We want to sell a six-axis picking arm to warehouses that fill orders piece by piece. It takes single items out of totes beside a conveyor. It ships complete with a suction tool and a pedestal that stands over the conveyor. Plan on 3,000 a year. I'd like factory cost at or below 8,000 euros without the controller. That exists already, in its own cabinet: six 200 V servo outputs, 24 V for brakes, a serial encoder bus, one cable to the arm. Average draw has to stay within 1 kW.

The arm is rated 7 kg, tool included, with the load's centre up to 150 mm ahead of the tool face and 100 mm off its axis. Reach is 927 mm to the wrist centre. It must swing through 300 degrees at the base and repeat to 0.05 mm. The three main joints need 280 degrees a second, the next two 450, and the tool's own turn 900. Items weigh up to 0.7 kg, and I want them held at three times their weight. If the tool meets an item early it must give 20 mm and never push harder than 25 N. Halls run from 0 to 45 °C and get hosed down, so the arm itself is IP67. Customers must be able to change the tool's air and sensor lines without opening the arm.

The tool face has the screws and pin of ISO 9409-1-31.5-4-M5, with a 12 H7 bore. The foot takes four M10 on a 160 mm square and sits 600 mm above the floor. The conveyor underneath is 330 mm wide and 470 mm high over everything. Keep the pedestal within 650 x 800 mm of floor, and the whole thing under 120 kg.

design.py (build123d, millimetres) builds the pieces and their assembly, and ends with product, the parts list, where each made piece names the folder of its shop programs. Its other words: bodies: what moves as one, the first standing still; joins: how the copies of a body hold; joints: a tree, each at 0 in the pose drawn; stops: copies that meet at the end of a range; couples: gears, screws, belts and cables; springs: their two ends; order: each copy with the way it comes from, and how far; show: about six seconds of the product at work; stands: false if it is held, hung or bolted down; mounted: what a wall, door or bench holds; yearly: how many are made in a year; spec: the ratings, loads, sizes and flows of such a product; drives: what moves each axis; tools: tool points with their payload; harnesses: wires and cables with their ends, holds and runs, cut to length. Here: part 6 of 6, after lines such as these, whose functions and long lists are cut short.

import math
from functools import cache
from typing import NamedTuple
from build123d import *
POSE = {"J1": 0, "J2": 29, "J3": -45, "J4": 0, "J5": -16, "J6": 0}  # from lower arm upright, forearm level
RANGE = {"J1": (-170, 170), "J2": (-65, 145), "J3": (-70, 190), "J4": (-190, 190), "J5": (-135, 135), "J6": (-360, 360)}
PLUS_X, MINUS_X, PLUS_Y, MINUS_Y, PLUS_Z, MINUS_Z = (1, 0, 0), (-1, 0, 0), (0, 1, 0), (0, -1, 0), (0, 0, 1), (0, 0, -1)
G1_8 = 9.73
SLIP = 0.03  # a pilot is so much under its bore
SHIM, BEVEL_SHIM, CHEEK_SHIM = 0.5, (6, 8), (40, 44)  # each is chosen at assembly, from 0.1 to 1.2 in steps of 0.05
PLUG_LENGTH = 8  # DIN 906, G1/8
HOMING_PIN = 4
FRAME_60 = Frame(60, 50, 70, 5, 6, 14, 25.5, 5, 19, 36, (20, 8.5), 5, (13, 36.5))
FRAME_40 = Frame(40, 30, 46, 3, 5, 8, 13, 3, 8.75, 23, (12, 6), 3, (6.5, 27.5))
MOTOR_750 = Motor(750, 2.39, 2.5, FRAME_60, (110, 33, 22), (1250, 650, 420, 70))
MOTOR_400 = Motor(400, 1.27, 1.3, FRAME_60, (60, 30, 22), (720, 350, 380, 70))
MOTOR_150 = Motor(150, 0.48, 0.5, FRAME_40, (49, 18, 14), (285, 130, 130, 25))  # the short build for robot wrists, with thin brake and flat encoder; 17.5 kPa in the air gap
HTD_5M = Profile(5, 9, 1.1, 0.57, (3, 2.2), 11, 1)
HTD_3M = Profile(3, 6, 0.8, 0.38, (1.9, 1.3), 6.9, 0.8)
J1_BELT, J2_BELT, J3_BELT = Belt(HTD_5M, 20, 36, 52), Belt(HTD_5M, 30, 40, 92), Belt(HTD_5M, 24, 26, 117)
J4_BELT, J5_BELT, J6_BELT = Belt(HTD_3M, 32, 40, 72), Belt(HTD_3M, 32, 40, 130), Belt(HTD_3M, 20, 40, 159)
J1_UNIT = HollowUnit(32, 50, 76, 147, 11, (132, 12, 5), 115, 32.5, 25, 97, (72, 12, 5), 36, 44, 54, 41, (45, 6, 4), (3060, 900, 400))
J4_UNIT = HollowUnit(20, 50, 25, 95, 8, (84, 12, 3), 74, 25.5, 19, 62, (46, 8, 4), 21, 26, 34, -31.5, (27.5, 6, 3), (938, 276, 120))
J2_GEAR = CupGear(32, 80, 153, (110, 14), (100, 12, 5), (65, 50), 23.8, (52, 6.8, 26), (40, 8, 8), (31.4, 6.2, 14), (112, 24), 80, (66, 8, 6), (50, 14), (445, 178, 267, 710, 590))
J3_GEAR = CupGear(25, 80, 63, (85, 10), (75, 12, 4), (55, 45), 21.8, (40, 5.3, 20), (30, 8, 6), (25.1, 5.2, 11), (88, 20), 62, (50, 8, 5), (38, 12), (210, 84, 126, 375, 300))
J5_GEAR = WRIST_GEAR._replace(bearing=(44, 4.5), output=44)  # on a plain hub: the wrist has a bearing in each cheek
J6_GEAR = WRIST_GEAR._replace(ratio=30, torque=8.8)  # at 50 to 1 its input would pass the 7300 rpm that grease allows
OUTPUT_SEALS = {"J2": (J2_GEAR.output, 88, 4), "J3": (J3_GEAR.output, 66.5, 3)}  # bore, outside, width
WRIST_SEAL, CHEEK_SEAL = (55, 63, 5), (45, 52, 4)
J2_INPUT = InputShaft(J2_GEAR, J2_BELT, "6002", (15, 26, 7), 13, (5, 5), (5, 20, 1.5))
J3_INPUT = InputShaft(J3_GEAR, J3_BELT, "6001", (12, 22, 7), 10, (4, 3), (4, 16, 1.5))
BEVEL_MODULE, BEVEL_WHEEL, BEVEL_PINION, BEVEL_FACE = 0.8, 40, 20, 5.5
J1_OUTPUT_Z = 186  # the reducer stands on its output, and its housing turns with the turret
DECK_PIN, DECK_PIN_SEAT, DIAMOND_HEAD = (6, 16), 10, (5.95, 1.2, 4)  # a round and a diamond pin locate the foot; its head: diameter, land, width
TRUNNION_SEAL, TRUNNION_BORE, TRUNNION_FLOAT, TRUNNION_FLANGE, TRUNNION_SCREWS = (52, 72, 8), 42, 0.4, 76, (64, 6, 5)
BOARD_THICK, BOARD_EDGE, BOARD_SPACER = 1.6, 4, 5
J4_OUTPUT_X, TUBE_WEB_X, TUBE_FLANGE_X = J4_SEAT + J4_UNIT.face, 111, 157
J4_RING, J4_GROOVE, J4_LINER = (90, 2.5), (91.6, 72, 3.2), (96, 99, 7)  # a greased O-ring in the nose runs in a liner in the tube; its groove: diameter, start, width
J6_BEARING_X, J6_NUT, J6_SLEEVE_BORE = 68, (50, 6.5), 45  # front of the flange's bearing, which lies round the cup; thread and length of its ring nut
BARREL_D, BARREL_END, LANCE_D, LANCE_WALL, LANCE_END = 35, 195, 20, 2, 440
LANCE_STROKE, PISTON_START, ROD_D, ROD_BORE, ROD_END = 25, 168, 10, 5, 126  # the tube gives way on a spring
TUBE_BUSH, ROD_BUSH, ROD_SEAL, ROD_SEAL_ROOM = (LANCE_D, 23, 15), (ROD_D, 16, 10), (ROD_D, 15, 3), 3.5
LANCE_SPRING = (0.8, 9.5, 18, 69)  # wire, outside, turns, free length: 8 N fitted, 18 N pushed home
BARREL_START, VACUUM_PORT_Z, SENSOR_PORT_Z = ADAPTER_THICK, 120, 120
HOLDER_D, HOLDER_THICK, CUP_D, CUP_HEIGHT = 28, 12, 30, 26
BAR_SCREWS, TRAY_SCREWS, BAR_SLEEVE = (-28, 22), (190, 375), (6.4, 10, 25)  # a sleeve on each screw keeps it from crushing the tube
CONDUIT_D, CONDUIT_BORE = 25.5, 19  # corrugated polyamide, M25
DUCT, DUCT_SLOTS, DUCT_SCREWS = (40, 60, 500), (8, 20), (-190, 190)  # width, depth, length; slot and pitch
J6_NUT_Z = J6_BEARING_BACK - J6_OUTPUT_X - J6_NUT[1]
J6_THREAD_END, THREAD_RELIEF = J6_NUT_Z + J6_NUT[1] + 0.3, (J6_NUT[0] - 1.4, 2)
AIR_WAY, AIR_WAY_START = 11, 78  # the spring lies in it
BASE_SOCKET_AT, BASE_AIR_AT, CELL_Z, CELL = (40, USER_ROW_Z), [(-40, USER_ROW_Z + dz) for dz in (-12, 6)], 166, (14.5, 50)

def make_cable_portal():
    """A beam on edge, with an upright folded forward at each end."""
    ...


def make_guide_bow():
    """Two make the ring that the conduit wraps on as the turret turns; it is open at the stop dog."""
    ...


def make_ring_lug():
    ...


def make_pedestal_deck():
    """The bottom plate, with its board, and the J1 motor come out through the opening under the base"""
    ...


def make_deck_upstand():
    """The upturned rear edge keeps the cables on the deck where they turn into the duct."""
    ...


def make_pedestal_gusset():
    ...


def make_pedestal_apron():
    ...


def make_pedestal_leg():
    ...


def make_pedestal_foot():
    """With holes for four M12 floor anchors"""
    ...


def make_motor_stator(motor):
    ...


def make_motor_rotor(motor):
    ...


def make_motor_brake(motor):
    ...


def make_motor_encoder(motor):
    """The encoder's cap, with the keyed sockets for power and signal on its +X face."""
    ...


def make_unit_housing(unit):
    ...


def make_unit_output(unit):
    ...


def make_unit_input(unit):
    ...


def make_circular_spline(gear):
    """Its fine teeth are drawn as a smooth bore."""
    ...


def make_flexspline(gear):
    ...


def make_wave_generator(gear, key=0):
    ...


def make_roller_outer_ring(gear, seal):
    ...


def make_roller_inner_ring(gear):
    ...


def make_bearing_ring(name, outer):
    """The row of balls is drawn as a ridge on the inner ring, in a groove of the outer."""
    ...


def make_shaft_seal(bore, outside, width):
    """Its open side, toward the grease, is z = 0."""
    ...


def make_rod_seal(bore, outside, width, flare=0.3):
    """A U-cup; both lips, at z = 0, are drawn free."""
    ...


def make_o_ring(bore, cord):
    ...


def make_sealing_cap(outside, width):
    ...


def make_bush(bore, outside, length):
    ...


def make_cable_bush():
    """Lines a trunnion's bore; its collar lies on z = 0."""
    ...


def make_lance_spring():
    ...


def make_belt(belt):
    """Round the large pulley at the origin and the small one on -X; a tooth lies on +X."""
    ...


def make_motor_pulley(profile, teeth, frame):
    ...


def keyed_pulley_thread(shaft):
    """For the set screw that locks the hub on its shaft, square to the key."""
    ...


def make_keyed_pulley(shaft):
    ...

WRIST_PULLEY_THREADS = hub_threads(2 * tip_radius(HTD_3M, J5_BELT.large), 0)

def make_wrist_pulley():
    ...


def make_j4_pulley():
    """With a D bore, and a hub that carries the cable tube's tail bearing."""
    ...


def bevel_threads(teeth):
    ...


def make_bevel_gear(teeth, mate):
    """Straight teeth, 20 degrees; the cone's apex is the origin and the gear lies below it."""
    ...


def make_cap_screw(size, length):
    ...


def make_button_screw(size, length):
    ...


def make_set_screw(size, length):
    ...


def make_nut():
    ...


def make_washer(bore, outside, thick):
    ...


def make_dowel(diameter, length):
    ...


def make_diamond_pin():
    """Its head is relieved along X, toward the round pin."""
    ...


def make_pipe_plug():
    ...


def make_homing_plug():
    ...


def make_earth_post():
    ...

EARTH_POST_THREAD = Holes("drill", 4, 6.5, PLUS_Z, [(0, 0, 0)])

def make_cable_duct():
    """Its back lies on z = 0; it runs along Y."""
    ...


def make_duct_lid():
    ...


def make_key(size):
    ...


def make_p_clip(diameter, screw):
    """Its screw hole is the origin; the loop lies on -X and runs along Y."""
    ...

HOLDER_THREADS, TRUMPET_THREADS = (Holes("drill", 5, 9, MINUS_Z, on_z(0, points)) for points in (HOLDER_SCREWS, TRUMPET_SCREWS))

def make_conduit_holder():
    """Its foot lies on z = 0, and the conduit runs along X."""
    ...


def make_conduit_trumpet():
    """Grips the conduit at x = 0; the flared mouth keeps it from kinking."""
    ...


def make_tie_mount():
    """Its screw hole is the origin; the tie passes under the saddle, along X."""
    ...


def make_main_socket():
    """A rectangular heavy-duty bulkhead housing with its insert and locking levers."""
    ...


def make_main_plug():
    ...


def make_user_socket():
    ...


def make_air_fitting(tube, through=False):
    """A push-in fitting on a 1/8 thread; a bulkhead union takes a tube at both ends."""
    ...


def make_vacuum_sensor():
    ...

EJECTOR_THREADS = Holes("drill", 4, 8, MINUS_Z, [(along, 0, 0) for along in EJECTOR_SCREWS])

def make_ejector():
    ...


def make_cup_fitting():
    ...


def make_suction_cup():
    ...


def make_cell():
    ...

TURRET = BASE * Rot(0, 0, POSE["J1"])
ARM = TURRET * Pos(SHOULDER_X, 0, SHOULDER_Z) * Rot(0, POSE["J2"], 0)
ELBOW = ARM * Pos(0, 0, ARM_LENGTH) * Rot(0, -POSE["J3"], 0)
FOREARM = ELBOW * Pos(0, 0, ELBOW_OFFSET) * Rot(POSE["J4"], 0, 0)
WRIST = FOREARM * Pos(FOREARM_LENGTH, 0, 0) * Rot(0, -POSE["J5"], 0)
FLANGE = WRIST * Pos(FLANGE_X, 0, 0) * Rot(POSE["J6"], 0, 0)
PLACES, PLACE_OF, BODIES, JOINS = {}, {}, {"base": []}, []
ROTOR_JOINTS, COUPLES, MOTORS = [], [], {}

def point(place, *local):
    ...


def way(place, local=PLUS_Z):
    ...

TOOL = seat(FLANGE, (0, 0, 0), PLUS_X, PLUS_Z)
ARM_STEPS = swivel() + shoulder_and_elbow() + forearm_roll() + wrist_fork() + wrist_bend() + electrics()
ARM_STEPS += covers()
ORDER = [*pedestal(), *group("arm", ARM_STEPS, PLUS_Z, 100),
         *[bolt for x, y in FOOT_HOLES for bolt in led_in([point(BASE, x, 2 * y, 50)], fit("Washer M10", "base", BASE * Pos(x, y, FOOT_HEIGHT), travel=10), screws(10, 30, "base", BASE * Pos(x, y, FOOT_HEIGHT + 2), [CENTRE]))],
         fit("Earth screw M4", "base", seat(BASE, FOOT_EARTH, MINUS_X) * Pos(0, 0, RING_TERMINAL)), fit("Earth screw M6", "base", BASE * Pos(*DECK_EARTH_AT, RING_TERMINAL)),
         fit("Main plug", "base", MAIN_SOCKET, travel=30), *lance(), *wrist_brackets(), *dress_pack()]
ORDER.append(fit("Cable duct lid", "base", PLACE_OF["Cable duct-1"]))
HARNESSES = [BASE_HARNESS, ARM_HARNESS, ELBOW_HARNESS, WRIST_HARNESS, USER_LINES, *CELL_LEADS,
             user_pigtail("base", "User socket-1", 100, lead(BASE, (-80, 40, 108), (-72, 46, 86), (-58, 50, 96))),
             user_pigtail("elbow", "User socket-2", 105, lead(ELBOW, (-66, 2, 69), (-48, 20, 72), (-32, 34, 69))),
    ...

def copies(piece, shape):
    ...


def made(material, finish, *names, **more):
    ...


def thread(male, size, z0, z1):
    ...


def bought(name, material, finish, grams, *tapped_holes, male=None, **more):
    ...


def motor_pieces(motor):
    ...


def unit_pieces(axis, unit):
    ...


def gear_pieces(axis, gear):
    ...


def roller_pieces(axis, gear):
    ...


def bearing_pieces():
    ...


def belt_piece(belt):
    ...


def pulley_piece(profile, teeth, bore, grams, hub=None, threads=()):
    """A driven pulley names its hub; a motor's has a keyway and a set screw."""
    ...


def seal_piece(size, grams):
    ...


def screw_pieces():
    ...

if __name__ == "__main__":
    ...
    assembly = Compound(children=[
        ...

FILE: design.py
        *copies("Guide bow", make_guide_bow()),  # Guide bow
        *copies("Ring lug", make_ring_lug()),  # Ring lug
        *copies("Pedestal deck", make_pedestal_deck()),  # Pedestal deck
        *copies("Pedestal leg", make_pedestal_leg()),  # Pedestal leg
        *copies("Pedestal foot", make_pedestal_foot()),  # Pedestal foot
        *copies("Pedestal apron", make_pedestal_apron()),  # Pedestal apron
        *copies("Pedestal gusset", make_pedestal_gusset()),  # Pedestal gusset
        *copies("Deck upstand", make_deck_upstand()),  # Deck upstand
        *copies("Cable portal", make_cable_portal()),  # Cable portal
        *copies("Motor 750 W stator", make_motor_stator(MOTOR_750)),  # Motor 750 W stator
        *copies("Motor 750 W rotor", make_motor_rotor(MOTOR_750)),  # Motor 750 W rotor
        *copies("Motor 750 W brake", make_motor_brake(MOTOR_750)),  # Motor 750 W brake
        *copies("Motor 750 W encoder", make_motor_encoder(MOTOR_750)),  # Motor 750 W encoder
        *copies("Motor 400 W stator", make_motor_stator(MOTOR_400)),  # Motor 400 W stator
        *copies("Motor 400 W rotor", make_motor_rotor(MOTOR_400)),  # Motor 400 W rotor
        *copies("Motor 400 W brake", make_motor_brake(MOTOR_400)),  # Motor 400 W brake
        *copies("Motor 400 W encoder", make_motor_encoder(MOTOR_400)),  # Motor 400 W encoder
        *copies("Motor 150 W stator", make_motor_stator(MOTOR_150)),  # Motor 150 W stator
        *copies("Motor 150 W rotor", make_motor_rotor(MOTOR_150)),  # Motor 150 W rotor
        *copies("Motor 150 W brake", make_motor_brake(MOTOR_150)),  # Motor 150 W brake
        *copies("Motor 150 W encoder", make_motor_encoder(MOTOR_150)),  # Motor 150 W encoder
        *copies("J1 reducer housing", make_unit_housing(J1_UNIT)),  # J1 reducer housing
        *copies("J1 reducer output", make_unit_output(J1_UNIT)),  # J1 reducer output
        *copies("J1 reducer input", make_unit_input(J1_UNIT)),  # J1 reducer input
        *copies("J4 reducer housing", make_unit_housing(J4_UNIT)),  # J4 reducer housing
        *copies("J4 reducer output", make_unit_output(J4_UNIT)),  # J4 reducer output
        *copies("J4 reducer input", make_unit_input(J4_UNIT)),  # J4 reducer input
        *copies("J2 circular spline", make_circular_spline(J2_GEAR)),  # J2 circular spline
        *copies("J2 flexspline", make_flexspline(J2_GEAR)),  # J2 flexspline
        *copies("J2 wave generator", make_wave_generator(J2_GEAR, J2_INPUT.keys[0])),  # J2 wave generator
        *copies("J3 circular spline", make_circular_spline(J3_GEAR)),  # J3 circular spline
        *copies("J3 flexspline", make_flexspline(J3_GEAR)),  # J3 flexspline
        *copies("J3 wave generator", make_wave_generator(J3_GEAR, J3_INPUT.keys[0])),  # J3 wave generator
        *copies("J5 circular spline", make_circular_spline(J5_GEAR)),  # J5 circular spline
        *copies("J5 flexspline", make_flexspline(J5_GEAR)),  # J5 flexspline
        *copies("J5 wave generator", make_wave_generator(J5_GEAR)),  # J5 wave generator
        *copies("J6 circular spline", make_circular_spline(J6_GEAR)),  # J6 circular spline
        *copies("J6 flexspline", make_flexspline(J6_GEAR)),  # J6 flexspline
        *copies("J6 wave generator", make_wave_generator(J6_GEAR)),  # J6 wave generator
        *copies("J2 output bearing outer ring", make_roller_outer_ring(J2_GEAR, OUTPUT_SEALS["J2"])),  # J2 output bearing outer ring
        *copies("J2 output bearing inner ring", make_roller_inner_ring(J2_GEAR)),  # J2 output bearing inner ring
        *copies("J2 output seal", make_shaft_seal(*OUTPUT_SEALS["J2"])),  # J2 output seal
        *copies("J3 output bearing outer ring", make_roller_outer_ring(J3_GEAR, OUTPUT_SEALS["J3"])),  # J3 output bearing outer ring
        *copies("J3 output bearing inner ring", make_roller_inner_ring(J3_GEAR)),  # J3 output bearing inner ring
        *copies("J3 output seal", make_shaft_seal(*OUTPUT_SEALS["J3"])),  # J3 output seal
        *copies("Bearing KA020 outer ring", make_bearing_ring("KA020", outer=True)),  # Bearing KA020 outer ring
        *copies("Bearing KA020 inner ring", make_bearing_ring("KA020", outer=False)),  # Bearing KA020 inner ring
        *copies("Bearing 695 outer ring", make_bearing_ring("695", outer=True)),  # Bearing 695 outer ring
        *copies("Bearing 695 inner ring", make_bearing_ring("695", outer=False)),  # Bearing 695 inner ring
        *copies("Bearing 686 outer ring", make_bearing_ring("686", outer=True)),  # Bearing 686 outer ring
        *copies("Bearing 686 inner ring", make_bearing_ring("686", outer=False)),  # Bearing 686 inner ring
        *copies("Bearing 6001 outer ring", make_bearing_ring("6001", outer=True)),  # Bearing 6001 outer ring
        *copies("Bearing 6001 inner ring", make_bearing_ring("6001", outer=False)),  # Bearing 6001 inner ring
        *copies("Bearing 6002 outer ring", make_bearing_ring("6002", outer=True)),  # Bearing 6002 outer ring
        *copies("Bearing 6002 inner ring", make_bearing_ring("6002", outer=False)),  # Bearing 6002 inner ring
        *copies("Bearing 6702 outer ring", make_bearing_ring("6702", outer=True)),  # Bearing 6702 outer ring
        *copies("Bearing 6702 inner ring", make_bearing_ring("6702", outer=False)),  # Bearing 6702 inner ring
        *copies("Bearing 6804 outer ring", make_bearing_ring("6804", outer=True)),  # Bearing 6804 outer ring
        *copies("Bearing 6804 inner ring", make_bearing_ring("6804", outer=False)),  # Bearing 6804 inner ring
        *copies("Bearing 6808 outer ring", make_bearing_ring("6808", outer=True)),  # Bearing 6808 outer ring
        *copies("Bearing 6808 inner ring", make_bearing_ring("6808", outer=False)),  # Bearing 6808 inner ring
        *copies("Bearing 6710 outer ring", make_bearing_ring("6710", outer=True)),  # Bearing 6710 outer ring
        *copies("Bearing 6710 inner ring", make_bearing_ring("6710", outer=False)),  # Bearing 6710 inner ring
        *copies("Bearing 6810 outer ring", make_bearing_ring("6810", outer=True)),  # Bearing 6810 outer ring
        *copies("Bearing 6810 inner ring", make_bearing_ring("6810", outer=False)),  # Bearing 6810 inner ring
        *copies("J2 input seal", make_shaft_seal(*J2_INPUT.seal)),  # J2 input seal
        *copies("J3 input seal", make_shaft_seal(*J3_INPUT.seal)),  # J3 input seal
        *copies("Trunnion seal", make_shaft_seal(*TRUNNION_SEAL)),  # Trunnion seal
        *copies("Wrist seal", make_shaft_seal(*WRIST_SEAL)),  # Wrist seal
        *copies("Cheek seal", make_shaft_seal(*CHEEK_SEAL)),  # Cheek seal
        *copies("J4 joint seal", make_o_ring(J4_GROOVE[0], J4_RING[1])),  # J4 joint seal
        *copies("J2 sealing cap", make_sealing_cap(*J2_INPUT.seal[1:])),  # J2 sealing cap
        *copies("J3 sealing cap", make_sealing_cap(*J3_INPUT.seal[1:])),  # J3 sealing cap
        *copies("J1 belt", make_belt(J1_BELT)),  # J1 belt
        *copies("J2 belt", make_belt(J2_BELT)),  # J2 belt
        *copies("J3 belt", make_belt(J3_BELT)),  # J3 belt
        *copies("J4 belt", make_belt(J4_BELT)),  # J4 belt
        *copies("J5 belt", make_belt(J5_BELT)),  # J5 belt
        *copies("J6 belt", make_belt(J6_BELT)),  # J6 belt
        *copies("Pulley 5M 30T bore 14", make_motor_pulley(HTD_5M, 30, FRAME_60)),  # Pulley 5M 30T bore 14
        *copies("Pulley 5M 24T bore 14", make_motor_pulley(HTD_5M, 24, FRAME_60)),  # Pulley 5M 24T bore 14
        *copies("Pulley 5M 20T bore 14", make_motor_pulley(HTD_5M, 20, FRAME_60)),  # Pulley 5M 20T bore 14
        *copies("Pulley 5M 40T bore 13", make_keyed_pulley(J2_INPUT)),  # Pulley 5M 40T bore 13
        *copies("Pulley 5M 26T bore 10", make_keyed_pulley(J3_INPUT)),  # Pulley 5M 26T bore 10
        *copies("Pulley 3M 32T bore 8", make_motor_pulley(HTD_3M, 32, FRAME_40)),  # Pulley 3M 32T bore 8
        *copies("Pulley 3M 20T bore 8", make_motor_pulley(HTD_3M, 20, FRAME_40)),  # Pulley 3M 20T bore 8
        *copies("Pulley 3M 40T bore 6", make_wrist_pulley()),  # Pulley 3M 40T bore 6
        *copies("Pulley 3M 40T bore 20", make_j4_pulley()),  # Pulley 3M 40T bore 20
        *copies("Bevel wheel", make_bevel_gear(BEVEL_WHEEL, BEVEL_PINION)),  # Bevel wheel
        *copies("Bevel pinion", make_bevel_gear(BEVEL_PINION, BEVEL_WHEEL)),  # Bevel pinion
        *copies("Cap screw M3x8", make_cap_screw(3, 8)),  # Cap screw M3x8
        *copies("Cap screw M3x10", make_cap_screw(3, 10)),  # Cap screw M3x10
        *copies("Cap screw M3x12", make_cap_screw(3, 12)),  # Cap screw M3x12
        *copies("Cap screw M3x16", make_cap_screw(3, 16)),  # Cap screw M3x16
        *copies("Cap screw M3x18", make_cap_screw(3, 18)),  # Cap screw M3x18
        *copies("Cap screw M3x30", make_cap_screw(3, 30)),  # Cap screw M3x30
        *copies("Cap screw M4x8", make_cap_screw(4, 8)),  # Cap screw M4x8
        *copies("Cap screw M4x10", make_cap_screw(4, 10)),  # Cap screw M4x10
        *copies("Cap screw M4x12", make_cap_screw(4, 12)),  # Cap screw M4x12
        *copies("Cap screw M4x16", make_cap_screw(4, 16)),  # Cap screw M4x16
        *copies("Cap screw M4x35", make_cap_screw(4, 35)),  # Cap screw M4x35
        *copies("Cap screw M4x45", make_cap_screw(4, 45)),  # Cap screw M4x45
        *copies("Cap screw M4x55", make_cap_screw(4, 55)),  # Cap screw M4x55
        *copies("Cap screw M5x12", make_cap_screw(5, 12)),  # Cap screw M5x12
        *copies("Cap screw M5x16", make_cap_screw(5, 16)),  # Cap screw M5x16
        *copies("Cap screw M5x20", make_cap_screw(5, 20)),  # Cap screw M5x20
        *copies("Cap screw M5x25", make_cap_screw(5, 25)),  # Cap screw M5x25
        *copies("Cap screw M5x50", make_cap_screw(5, 50)),  # Cap screw M5x50
        *copies("Cap screw M5x65", make_cap_screw(5, 65)),  # Cap screw M5x65
        *copies("Cap screw M6x12", make_cap_screw(6, 12)),  # Cap screw M6x12
        *copies("Cap screw M6x16", make_cap_screw(6, 16)),  # Cap screw M6x16
        *copies("Cap screw M6x25", make_cap_screw(6, 25)),  # Cap screw M6x25
        *copies("Cap screw M6x40", make_cap_screw(6, 40)),  # Cap screw M6x40
        *copies("Cap screw M8x16", make_cap_screw(8, 16)),  # Cap screw M8x16
        *copies("Cap screw M8x20", make_cap_screw(8, 20)),  # Cap screw M8x20
        *copies("Cap screw M10x30", make_cap_screw(10, 30)),  # Cap screw M10x30
        *copies("Button screw M4x6", make_button_screw(4, 6)),  # Button screw M4x6
        *copies("Button screw M4x10", make_button_screw(4, 10)),  # Button screw M4x10
        *copies("Button screw M4x12", make_button_screw(4, 12)),  # Button screw M4x12
        *copies("Button screw M5x10", make_button_screw(5, 10)),  # Button screw M5x10
        *copies("Set screw M3x3", make_set_screw(3, 3)),  # Set screw M3x3
        *copies("Set screw M3x6", make_set_screw(3, 6)),  # Set screw M3x6
        *copies("Set screw M4x6", make_set_screw(4, 6)),  # Set screw M4x6
        *copies("Earth screw M4", make_button_screw(4, 6)),  # Earth screw M4
        *copies("Earth screw M6", make_cap_screw(6, 12)),  # Earth screw M6
        *copies("Lock nut M6", make_nut()),  # Lock nut M6
        *copies("Washer M10", make_washer(10.5, 20, 2)),  # Washer M10
        *copies("Dowel 4x14", make_dowel(4, 14)),  # Dowel 4x14
        *copies("Dowel 5x20", make_dowel(5, 20)),  # Dowel 5x20
        *copies("Dowel 6x16", make_dowel(*DECK_PIN)),  # Dowel 6x16
        *copies("Diamond pin", make_diamond_pin()),  # Diamond pin
        *copies("Bevel shim", make_washer(*BEVEL_SHIM, SHIM)),  # Bevel shim
        *copies("Cheek shim", make_washer(*CHEEK_SHIM, SHIM)),  # Cheek shim
        *copies("Guide screw", make_cap_screw(4, 5)),  # Guide screw
        *copies("Pipe plug", make_pipe_plug()),  # Pipe plug
        *copies("Homing plug", make_homing_plug()),  # Homing plug
        *copies("Earth post", make_earth_post()),  # Earth post
        *copies("Cable bush", make_cable_bush()),  # Cable bush
        *copies("Cable duct", make_cable_duct()),  # Cable duct
        *copies("Cable duct lid", make_duct_lid()),  # Cable duct lid
        *copies("Lance spring", make_lance_spring()),  # Lance spring
        *copies("Rod seal", make_rod_seal(*ROD_SEAL)),  # Rod seal
        *copies("Rod bush", make_bush(*ROD_BUSH)),  # Rod bush
        *copies("Tube bush", make_bush(LANCE_D + 0.06, *TUBE_BUSH[1:])),  # Tube bush
        *copies("End washer M5", make_washer(5.3, *J2_INPUT.washer[1:])),  # End washer M5
        *copies("End washer M4", make_washer(4.3, *J3_INPUT.washer[1:])),  # End washer M4
        *copies("Key 5x5", make_key(5)),  # Key 5x5
        *copies("Key 4x4", make_key(4)),  # Key 4x4
        *copies("Key 3x3", make_key(3)),  # Key 3x3
        *copies("Bar sleeve", make_washer(*BAR_SLEEVE)),  # Bar sleeve
        *copies("Board spacer", make_washer(3.2, 6, BOARD_SPACER)),  # Board spacer
        *copies("Tie mount", make_tie_mount()),  # Tie mount
        *copies("Cell clip", make_p_clip(CELL[0], 4)),  # Cell clip
        *copies("Conduit holder", make_conduit_holder()),  # Conduit holder
        *copies("Conduit trumpet", make_conduit_trumpet()),  # Conduit trumpet
        *copies("Conduit clip", make_p_clip(CONDUIT_D, 6)),  # Conduit clip
        *copies("Backup cell", make_cell()),  # Backup cell
        *copies("Main socket", make_main_socket()),  # Main socket
        *copies("Main plug", make_main_plug()),  # Main plug
        *copies("User socket", make_user_socket()),  # User socket
        *copies("Air union", make_air_fitting(4, through=True)),  # Air union
        *copies("Vacuum fitting", make_air_fitting(6)),  # Vacuum fitting
        *copies("Vacuum sensor", make_vacuum_sensor()),  # Vacuum sensor
        *copies("Vacuum ejector", make_ejector()),  # Vacuum ejector
        *copies("Suction cup fitting", make_cup_fitting()),  # Suction cup fitting
        *copies("Suction cup", make_suction_cup()),  # Suction cup
    ])

BLUE, OFF_WHITE, BLACK = "#0b46c4 paint", "#d9d8cf paint", "black paint"
LINKS = ["base", "turret", "lower arm", "elbow", "forearm", "wrist", "flange"]
AXES = {"J1": (TURRET * Pos(0, 0, J1_OUTPUT_Z), PLUS_Z), "J2": (ARM, PLUS_Y), "J3": (ELBOW, MINUS_Y), "J4": (FOREARM * Pos(J4_OUTPUT_X, 0, 0), PLUS_X), "J5": (WRIST, MINUS_Y), "J6": (FLANGE, PLUS_X)}
# Lasting and peak torque in N m, and speed in degrees a second. Each torque is the lesser of the motor's through
# belt and gear at 72 %, and the gear's own limit (largest average; start and stop). The controller holds J2's peak under its gear's 395.
RATINGS = {"J1": (82, 216, 375), "J2": (185, 304, 315), "J3": (80, 137, 410), "J4": (21, 56, 550), "J5": (21, 34, 550), "J6": (10.3, 16, 1000)}
SEALED_SHELLS = ("Belt cover", "Cable cover", "Elbow cover", "Forearm cover", "Forearm", "Connector plate", "Bottom plate")

product = {
    "name": "Six-axis piece picking robot arm with suction lance",
    "yearly": 3000,
    "pieces": {
        **made("aluminium A356", BLUE, "Base", "Turret", "Lower arm", "Elbow housing", "Forearm tube", "Forearm", "Support cheek", "Wrist body"),
        **made("aluminium A380", BLUE, "Belt cover", "Cable cover", "Elbow cover", "Forearm cover"),
        **made("foam", "black rubber", "Arm gasket", "Elbow gasket", "Forearm gasket"),  # closed-cell EPDM, adhesive on one side
        **made("rubber NBR", "black rubber", "Connector gasket", "Bottom gasket", "Hatch gasket"),
        **made("mild steel S235", "zinc steel", "Connector plate", "Bottom plate", "Bottom hatch", "Large motor plate", "Small motor plate"),
        **made("steel DC01", "zinc steel", "Long harness stay", "Short harness stay", "Base harness stay", "Turret harness stay", "Plug bridge"),
        **made("steel C45", "bright steel", "J2 input shaft", "J3 input shaft", "J5 input shaft", "J6 input shaft", "Bevel shaft", "J2 clamp ring", "J3 clamp ring", "J5 output hub"),
        **made("stainless steel 420", "stainless steel", "Gear side seal track", "Cheek seal track"),
        **made("steel C45", "bright steel", "J6 output hub", threads=[thread(True, J6_NUT[0], J6_NUT_Z, J6_THREAD_END - THREAD_RELIEF[1])]),
        **made("steel C45", "bright steel", "J6 ring nut", threads=[thread(False, J6_NUT[0], 0, J6_NUT[1])]),
        **made("steel C45", "blackened steel", "Trunnion"),
        **made("stainless steel 303", "stainless steel", "Tool flange"),
        **made("stainless steel 303", "blackened steel", "Lance piston"),
        **made("stainless steel 304", "stainless steel", "Stop dog", "J4 seal liner"),  # solution annealed
        **made("aluminium 7075-T6", "aluminium", "J2 bearing sleeve", "J3 bearing sleeve", "J4 drive shaft", "J5 input cover", "J1 input pulley"),
        **made("aluminium 6061-T6", "aluminium", "J2 gear spacer", "J3 gear spacer", "J2 grease cover", "J3 grease cover", "J4 bulkhead"),
        **made("phenolic laminate", "brown plastic", "J4 cable tube"),
        **made("aluminium 6061-T6", BLUE, "Wrist cap"),
        **made("PA6", "white plastic", "J1 cable sleeve"),
        **made("FR4", "green", "Battery board", "Encoder junction board"),
        **made("aluminium 6061-T6", "black anodised", "Lance tube", "Dress bar", "Tool adapter", "Barrel plate", "Lance barrel", "Wrist collar"),
        **made("aluminium 6061-T6", "#a8c828 anodised", "Cup holder"),
        **made("aluminium 5052-H32", "aluminium", "Ejector bracket"),
        **made("aluminium 5052-H32", "black anodised", "Dress tray"),
        **made("mild steel S235", BLACK, "Dress bracket", "Guide bow", "Ring lug", "Conduit stay"),
        **made("mild steel S235", OFF_WHITE, "Pedestal deck", "Pedestal leg", "Pedestal foot", "Pedestal apron", "Pedestal gusset", "Cable portal", "Deck upstand"),
        **motor_pieces(MOTOR_750), **motor_pieces(MOTOR_400), **motor_pieces(MOTOR_150),
        **unit_pieces("J1", J1_UNIT), **unit_pieces("J4", J4_UNIT),
        **gear_pieces("J2", J2_GEAR), **gear_pieces("J3", J3_GEAR), **gear_pieces("J5", J5_GEAR), **gear_pieces("J6", J6_GEAR),
        **roller_pieces("J2", J2_GEAR), **roller_pieces("J3", J3_GEAR),
        **bearing_pieces(),
        "J2 input seal": seal_piece(J2_INPUT.seal, 5.5), "J3 input seal": seal_piece(J3_INPUT.seal, 4), "Trunnion seal": seal_piece(TRUNNION_SEAL, 28),
        "Wrist seal": seal_piece(WRIST_SEAL, 7), "Cheek seal": seal_piece(CHEEK_SEAL, 4),
        **{f"{axis} sealing cap": bought("sealing end cap {} x {}, nbr".format(*shaft.seal[1:]), "rubber", "black rubber", 4) for axis, shaft in (("J2", J2_INPUT), ("J3", J3_INPUT))},
        **{f"J{k} belt": belt_piece(belt) for k, belt in enumerate((J1_BELT, J2_BELT, J3_BELT, J4_BELT, J5_BELT, J6_BELT), 1)},
        **pulley_piece(HTD_5M, 30, 14, 60), **pulley_piece(HTD_5M, 24, 14, 40), **pulley_piece(HTD_5M, 20, 14, 30),
        **pulley_piece(HTD_5M, 40, 13, 110, "keyway and tapped hub", [keyed_pulley_thread(J2_INPUT)]), **pulley_piece(HTD_5M, 26, 10, 47, "keyway and tapped hub", [keyed_pulley_thread(J3_INPUT)]),
        **pulley_piece(HTD_3M, 32, 8, 15), **pulley_piece(HTD_3M, 20, 8, 6), **pulley_piece(HTD_3M, 40, 6, 23, "tapped hub", WRIST_PULLEY_THREADS), **pulley_piece(HTD_3M, 40, 20, 20, "D bore and bearing seat"),
        "Bevel wheel": bought("bevel gear module 0.8, 40 teeth, bore 6, tapped hub, teeth hardened", "alloy steel", "blackened steel", 24, *bevel_threads(BEVEL_WHEEL)),
        "Bevel pinion": bought("bevel gear module 0.8, 20 teeth, bore 6, tapped hub, teeth hardened", "alloy steel", "blackened steel", 9, *bevel_threads(BEVEL_PINION)),
        **screw_pieces(),
        "Earth screw M4": bought("button head screw M4 x 6 with captive toothed washer, zinc steel", "steel", "zinc steel", 1.1, male=(4, 6)),
        "Earth screw M6": bought("cap screw M6 x 12 with captive toothed washer, zinc steel", "steel", "zinc steel", 6, male=(6, 12)),
        "Earth post": bought("blind self-clinching standoff M4 x 10, zinc steel", "steel", "zinc steel", 2.4, EARTH_POST_THREAD),
        "Guide screw": {"bought": "ISO4762 M4x5"},
        "Bevel shim": bought("shim ring {} x {} x {}, from a set of 0.1 to 1.2".format(*BEVEL_SHIM, SHIM), "spring steel", "bright steel", 0.1),
        "Cheek shim": bought("shim ring {} x {} x {}, from a set of 0.1 to 1.2".format(*CHEEK_SHIM, SHIM), "spring steel", "bright steel", 1),
        "J4 joint seal": {"bought": "ORING {}x{}".format(*J4_RING)},
        "Pipe plug": bought("pipe plug DIN 906 G1/8, hexagon socket, zinc steel", "steel", "zinc steel", 3.6, male=(G1_8, PLUG_LENGTH)),
        "Homing plug": bought(f"push-in sealing plug {HOMING_PIN} mm, nbr", "rubber", "black rubber", 0.15),
        "Cable bush": bought(f"open cable bush for a {TRUNNION_BORE} mm bore, nylon", "PA6", "black plastic", 8),
        "Lance spring": bought("compression spring, wire {}, outside {}, {} turns, free length {}, 0.38 N/mm".format(*LANCE_SPRING), "spring steel", "zinc steel", 1.9),
        "Rod seal": bought("pneumatic rod seal {} x {} x {}, nbr".format(*ROD_SEAL), "rubber", "black rubber", 0.25),
        "Rod bush": bought("plain bush {} x {} x {}, sintered bronze".format(*ROD_BUSH), "bronze", "bronze", 8.5),
        "Tube bush": bought("plain bush {} x {} x {}, plastic, dry running".format(*TUBE_BUSH), "POM", "grey plastic", 2.2),
        "Cable duct": bought("slotted cable duct {} x {}, {} long, with lid, PVC".format(*DUCT), "PVC", "grey plastic", 170),
        "Cable duct lid": bought("slotted cable duct {} x {}, {} long, with lid, PVC".format(*DUCT), "PVC", "grey plastic", 55),
        "Lock nut M6": {"bought": "ISO7040 M6"}, "Washer M10": {"bought": "ISO7089 M10"},
        "Dowel 4x14": {"bought": "ISO2338 4x14"}, "Dowel 5x20": {"bought": "ISO2338 5x20"}, "Dowel 6x16": {"bought": "ISO2338 6x16"},
        "Diamond pin": bought(f"diamond locating pin, press-fit shank {DECK_PIN[0] + SLIP}, head {DIAMOND_HEAD[0]}, hardened", "bearing steel", "bright steel", 2.9),
        "End washer M5": bought("large washer M5, 20 x 1.5, zinc steel", "steel", "zinc steel", 3.4),
        "End washer M4": bought("large washer M4, 16 x 1.5, zinc steel", "steel", "zinc steel", 2.2),
        "Key 5x5": bought("round-ended parallel key 5 x 5 x 14, C45", "steel", "bright steel", 2.5),
        "Key 4x4": bought("round-ended parallel key 4 x 4 x 12, C45", "steel", "bright steel", 1.4),
        "Key 3x3": bought("round-ended parallel key 3 x 3 x 12, C45", "steel", "bright steel", 0.8),
        "Bar sleeve": bought("steel round spacer M6 x 25, plain, outside 10", "steel", "zinc steel", 9),
        "Board spacer": bought("aluminium round spacer M3 x 5, plain, outside 6", "aluminium", "aluminium", 0.3),
        "Tie mount": bought("screw-down cable tie mount M3, nylon", "PA6", "white plastic", 0.6),
        "Cell clip": bought("P-clip 14.5 mm, nylon, M4", "PA6", "white plastic", 1.6),
        "Conduit holder": bought("hinged conduit holder M25 with latch, nylon, two M5 inserts", "PA6", "black plastic", 38, HOLDER_THREADS),
        "Conduit trumpet": bought("split conduit clamp M25 with trumpet, nylon, two M5 inserts", "PA6", "black plastic", 125, TRUMPET_THREADS),
        "Conduit clip": bought("P-clip 25 mm, rubber-lined steel, M6", "steel", "black rubber", 16),
        "Backup cell": bought("lithium thionyl chloride battery pack ER6, 3.6 V 2 Ah, with lead and plug", "steel", "#6a3fa0 plastic", 17),
        "Main socket": bought("heavy-duty rectangular connector, 42 contacts and earth, 10 A 250 V, IP67, with locking levers", "aluminium", "grey paint", 190),
        "Main plug": bought("heavy-duty rectangular connector, 42 contacts and earth, 10 A 250 V, IP67, with locking levers", "aluminium", "grey paint", 260),
        "User socket": bought("circular connector M12 A, 17 pins, panel, front mount, 30 V, 1.5 A", "brass", "nickel", 16, male=(12, 8)),
        "Air union": bought("push-in bulkhead union G1/8, 4 mm tube, 10 bar", "brass", "nickel", 12, male=(G1_8, 6)),
        "Vacuum fitting": bought("push-in vacuum fitting G1/8, 6 mm tube, straight, full bore", "brass", "nickel", 14, male=(G1_8, 6)),
        "Vacuum sensor": bought("vacuum pressure sensor G1/8, 0 to -101 kPa, 24 V, with lead", "PBT-GF30", "black plastic", 12, male=(G1_8, 6)),
        "Vacuum ejector": bought("vacuum ejector, nozzle 1.0, 5 bar, with silencer", "PBT-GF30", "black plastic", 48, EJECTOR_THREADS),
        "Suction cup fitting": bought("bellows suction cup 30 mm on a hexagon nipple G1/8, silicone, 24 N", "brass", "nickel", 12.5, male=(G1_8, 7.5)),
        "Suction cup": bought("bellows suction cup 30 mm on a hexagon nipple G1/8, silicone, 24 N", "silicone rubber", "#2a7fc0 rubber", 3.6, flexible=True),
    },
    "bodies": BODIES,
    "joins": JOINS,
    "joints": [{"name": axis, "type": "hinge", "on": LINKS[k], "moves": LINKS[k + 1], "at": point(place, 0, 0, 0), "axis": way(place, about), "range": [end - POSE[axis] for end in RANGE[axis]]}
               for k, (axis, (place, about)) in enumerate(AXES.items())] + ROTOR_JOINTS + [
        {"name": "lance", "type": "slide", "on": "flange", "moves": "plunger", "at": point(TOOL, 0, 0, BARREL_END), "axis": way(TOOL, MINUS_Z), "range": [0, LANCE_STROKE]}],
    "stops": [{"joint": "lance", "at": at, "between": ["Guide screw-1", "Lance barrel-1"]} for at in (0, LANCE_STROKE)],
    "springs": [{"copy": "Lance spring-1", "from": ["flange", point(TOOL, 0, 0, AIR_WAY_START)], "to": ["plunger", point(TOOL, 0, 0, ROD_END)]}],
    "couples": COUPLES,
    "drives": [{"joint": axis, "by": [MOTORS[axis][2][0], MOTORS[axis][2][3]], "rated": rated, "peak": peak, "speed": speed, "brake": True, **({"with": "J5"} if axis == "J6" else {})}
               for axis, (rated, peak, speed) in RATINGS.items()],
    "tools": [{"on": "Tool flange-1", "at": point(TOOL, 0, 0, 0), "payload_kg": 7}],  # the arm's rating, lance included; the 30 mm cup holds 0.8 kg three times over
    "harnesses": HARNESSES,
    "order": ORDER,
    "show": [{"move": {"J2": 12, "J3": 2, "J5": 10}, "seconds": 0.7},
             {"move": {"J2": -20, "J3": 20, "J5": -40}, "seconds": 0.9},
             {"move": {"J1": -90, "J2": 15, "J3": 35, "J5": -20, "J6": -90}, "seconds": 1.3},
             {"move": {"J1": -20, "J2": -15, "J3": 45, "J4": 25, "J5": -45, "J6": 0}, "seconds": 1},
             {"move": {"J1": 82, "J2": 15, "J3": 35, "J4": 0, "J5": -20, "J6": 45}, "seconds": 1.3},
             {"move": {"J1": 20, "J2": -20, "J3": 20, "J5": -40, "J6": 0}, "seconds": 0.9},
             {"move": {"J1": 0, "J2": 0, "J3": 0, "J5": 0}, "seconds": 0.8}],
    "stands": False,
    "mounted": ["Pedestal foot-1", "Pedestal foot-2", "Pedestal foot-3"],  # the floor anchors are left out
    "spec": {"grams": 101000, "volts": 200, "watts": 1000, "ip": 67, "celsius": [0, 45], "mates": [["Tool flange-1", "PCD 31.5"], ["Base-1", "holes 160"]],
             "loads": [{"in": f"{shell}-1", "bar": 0.1} for shell in SEALED_SHELLS],  # IP67: a metre of water
             "flows": [{"of": "air", "bar": 0.9, "in": point(TOOL, 0, 0, LANCE_END + HOLDER_THICK + 9), "out": point(TOOL, BARREL_D / 2 + 12, 0, VACUUM_PORT_Z), "bore": 3}]},  # vacuum
}
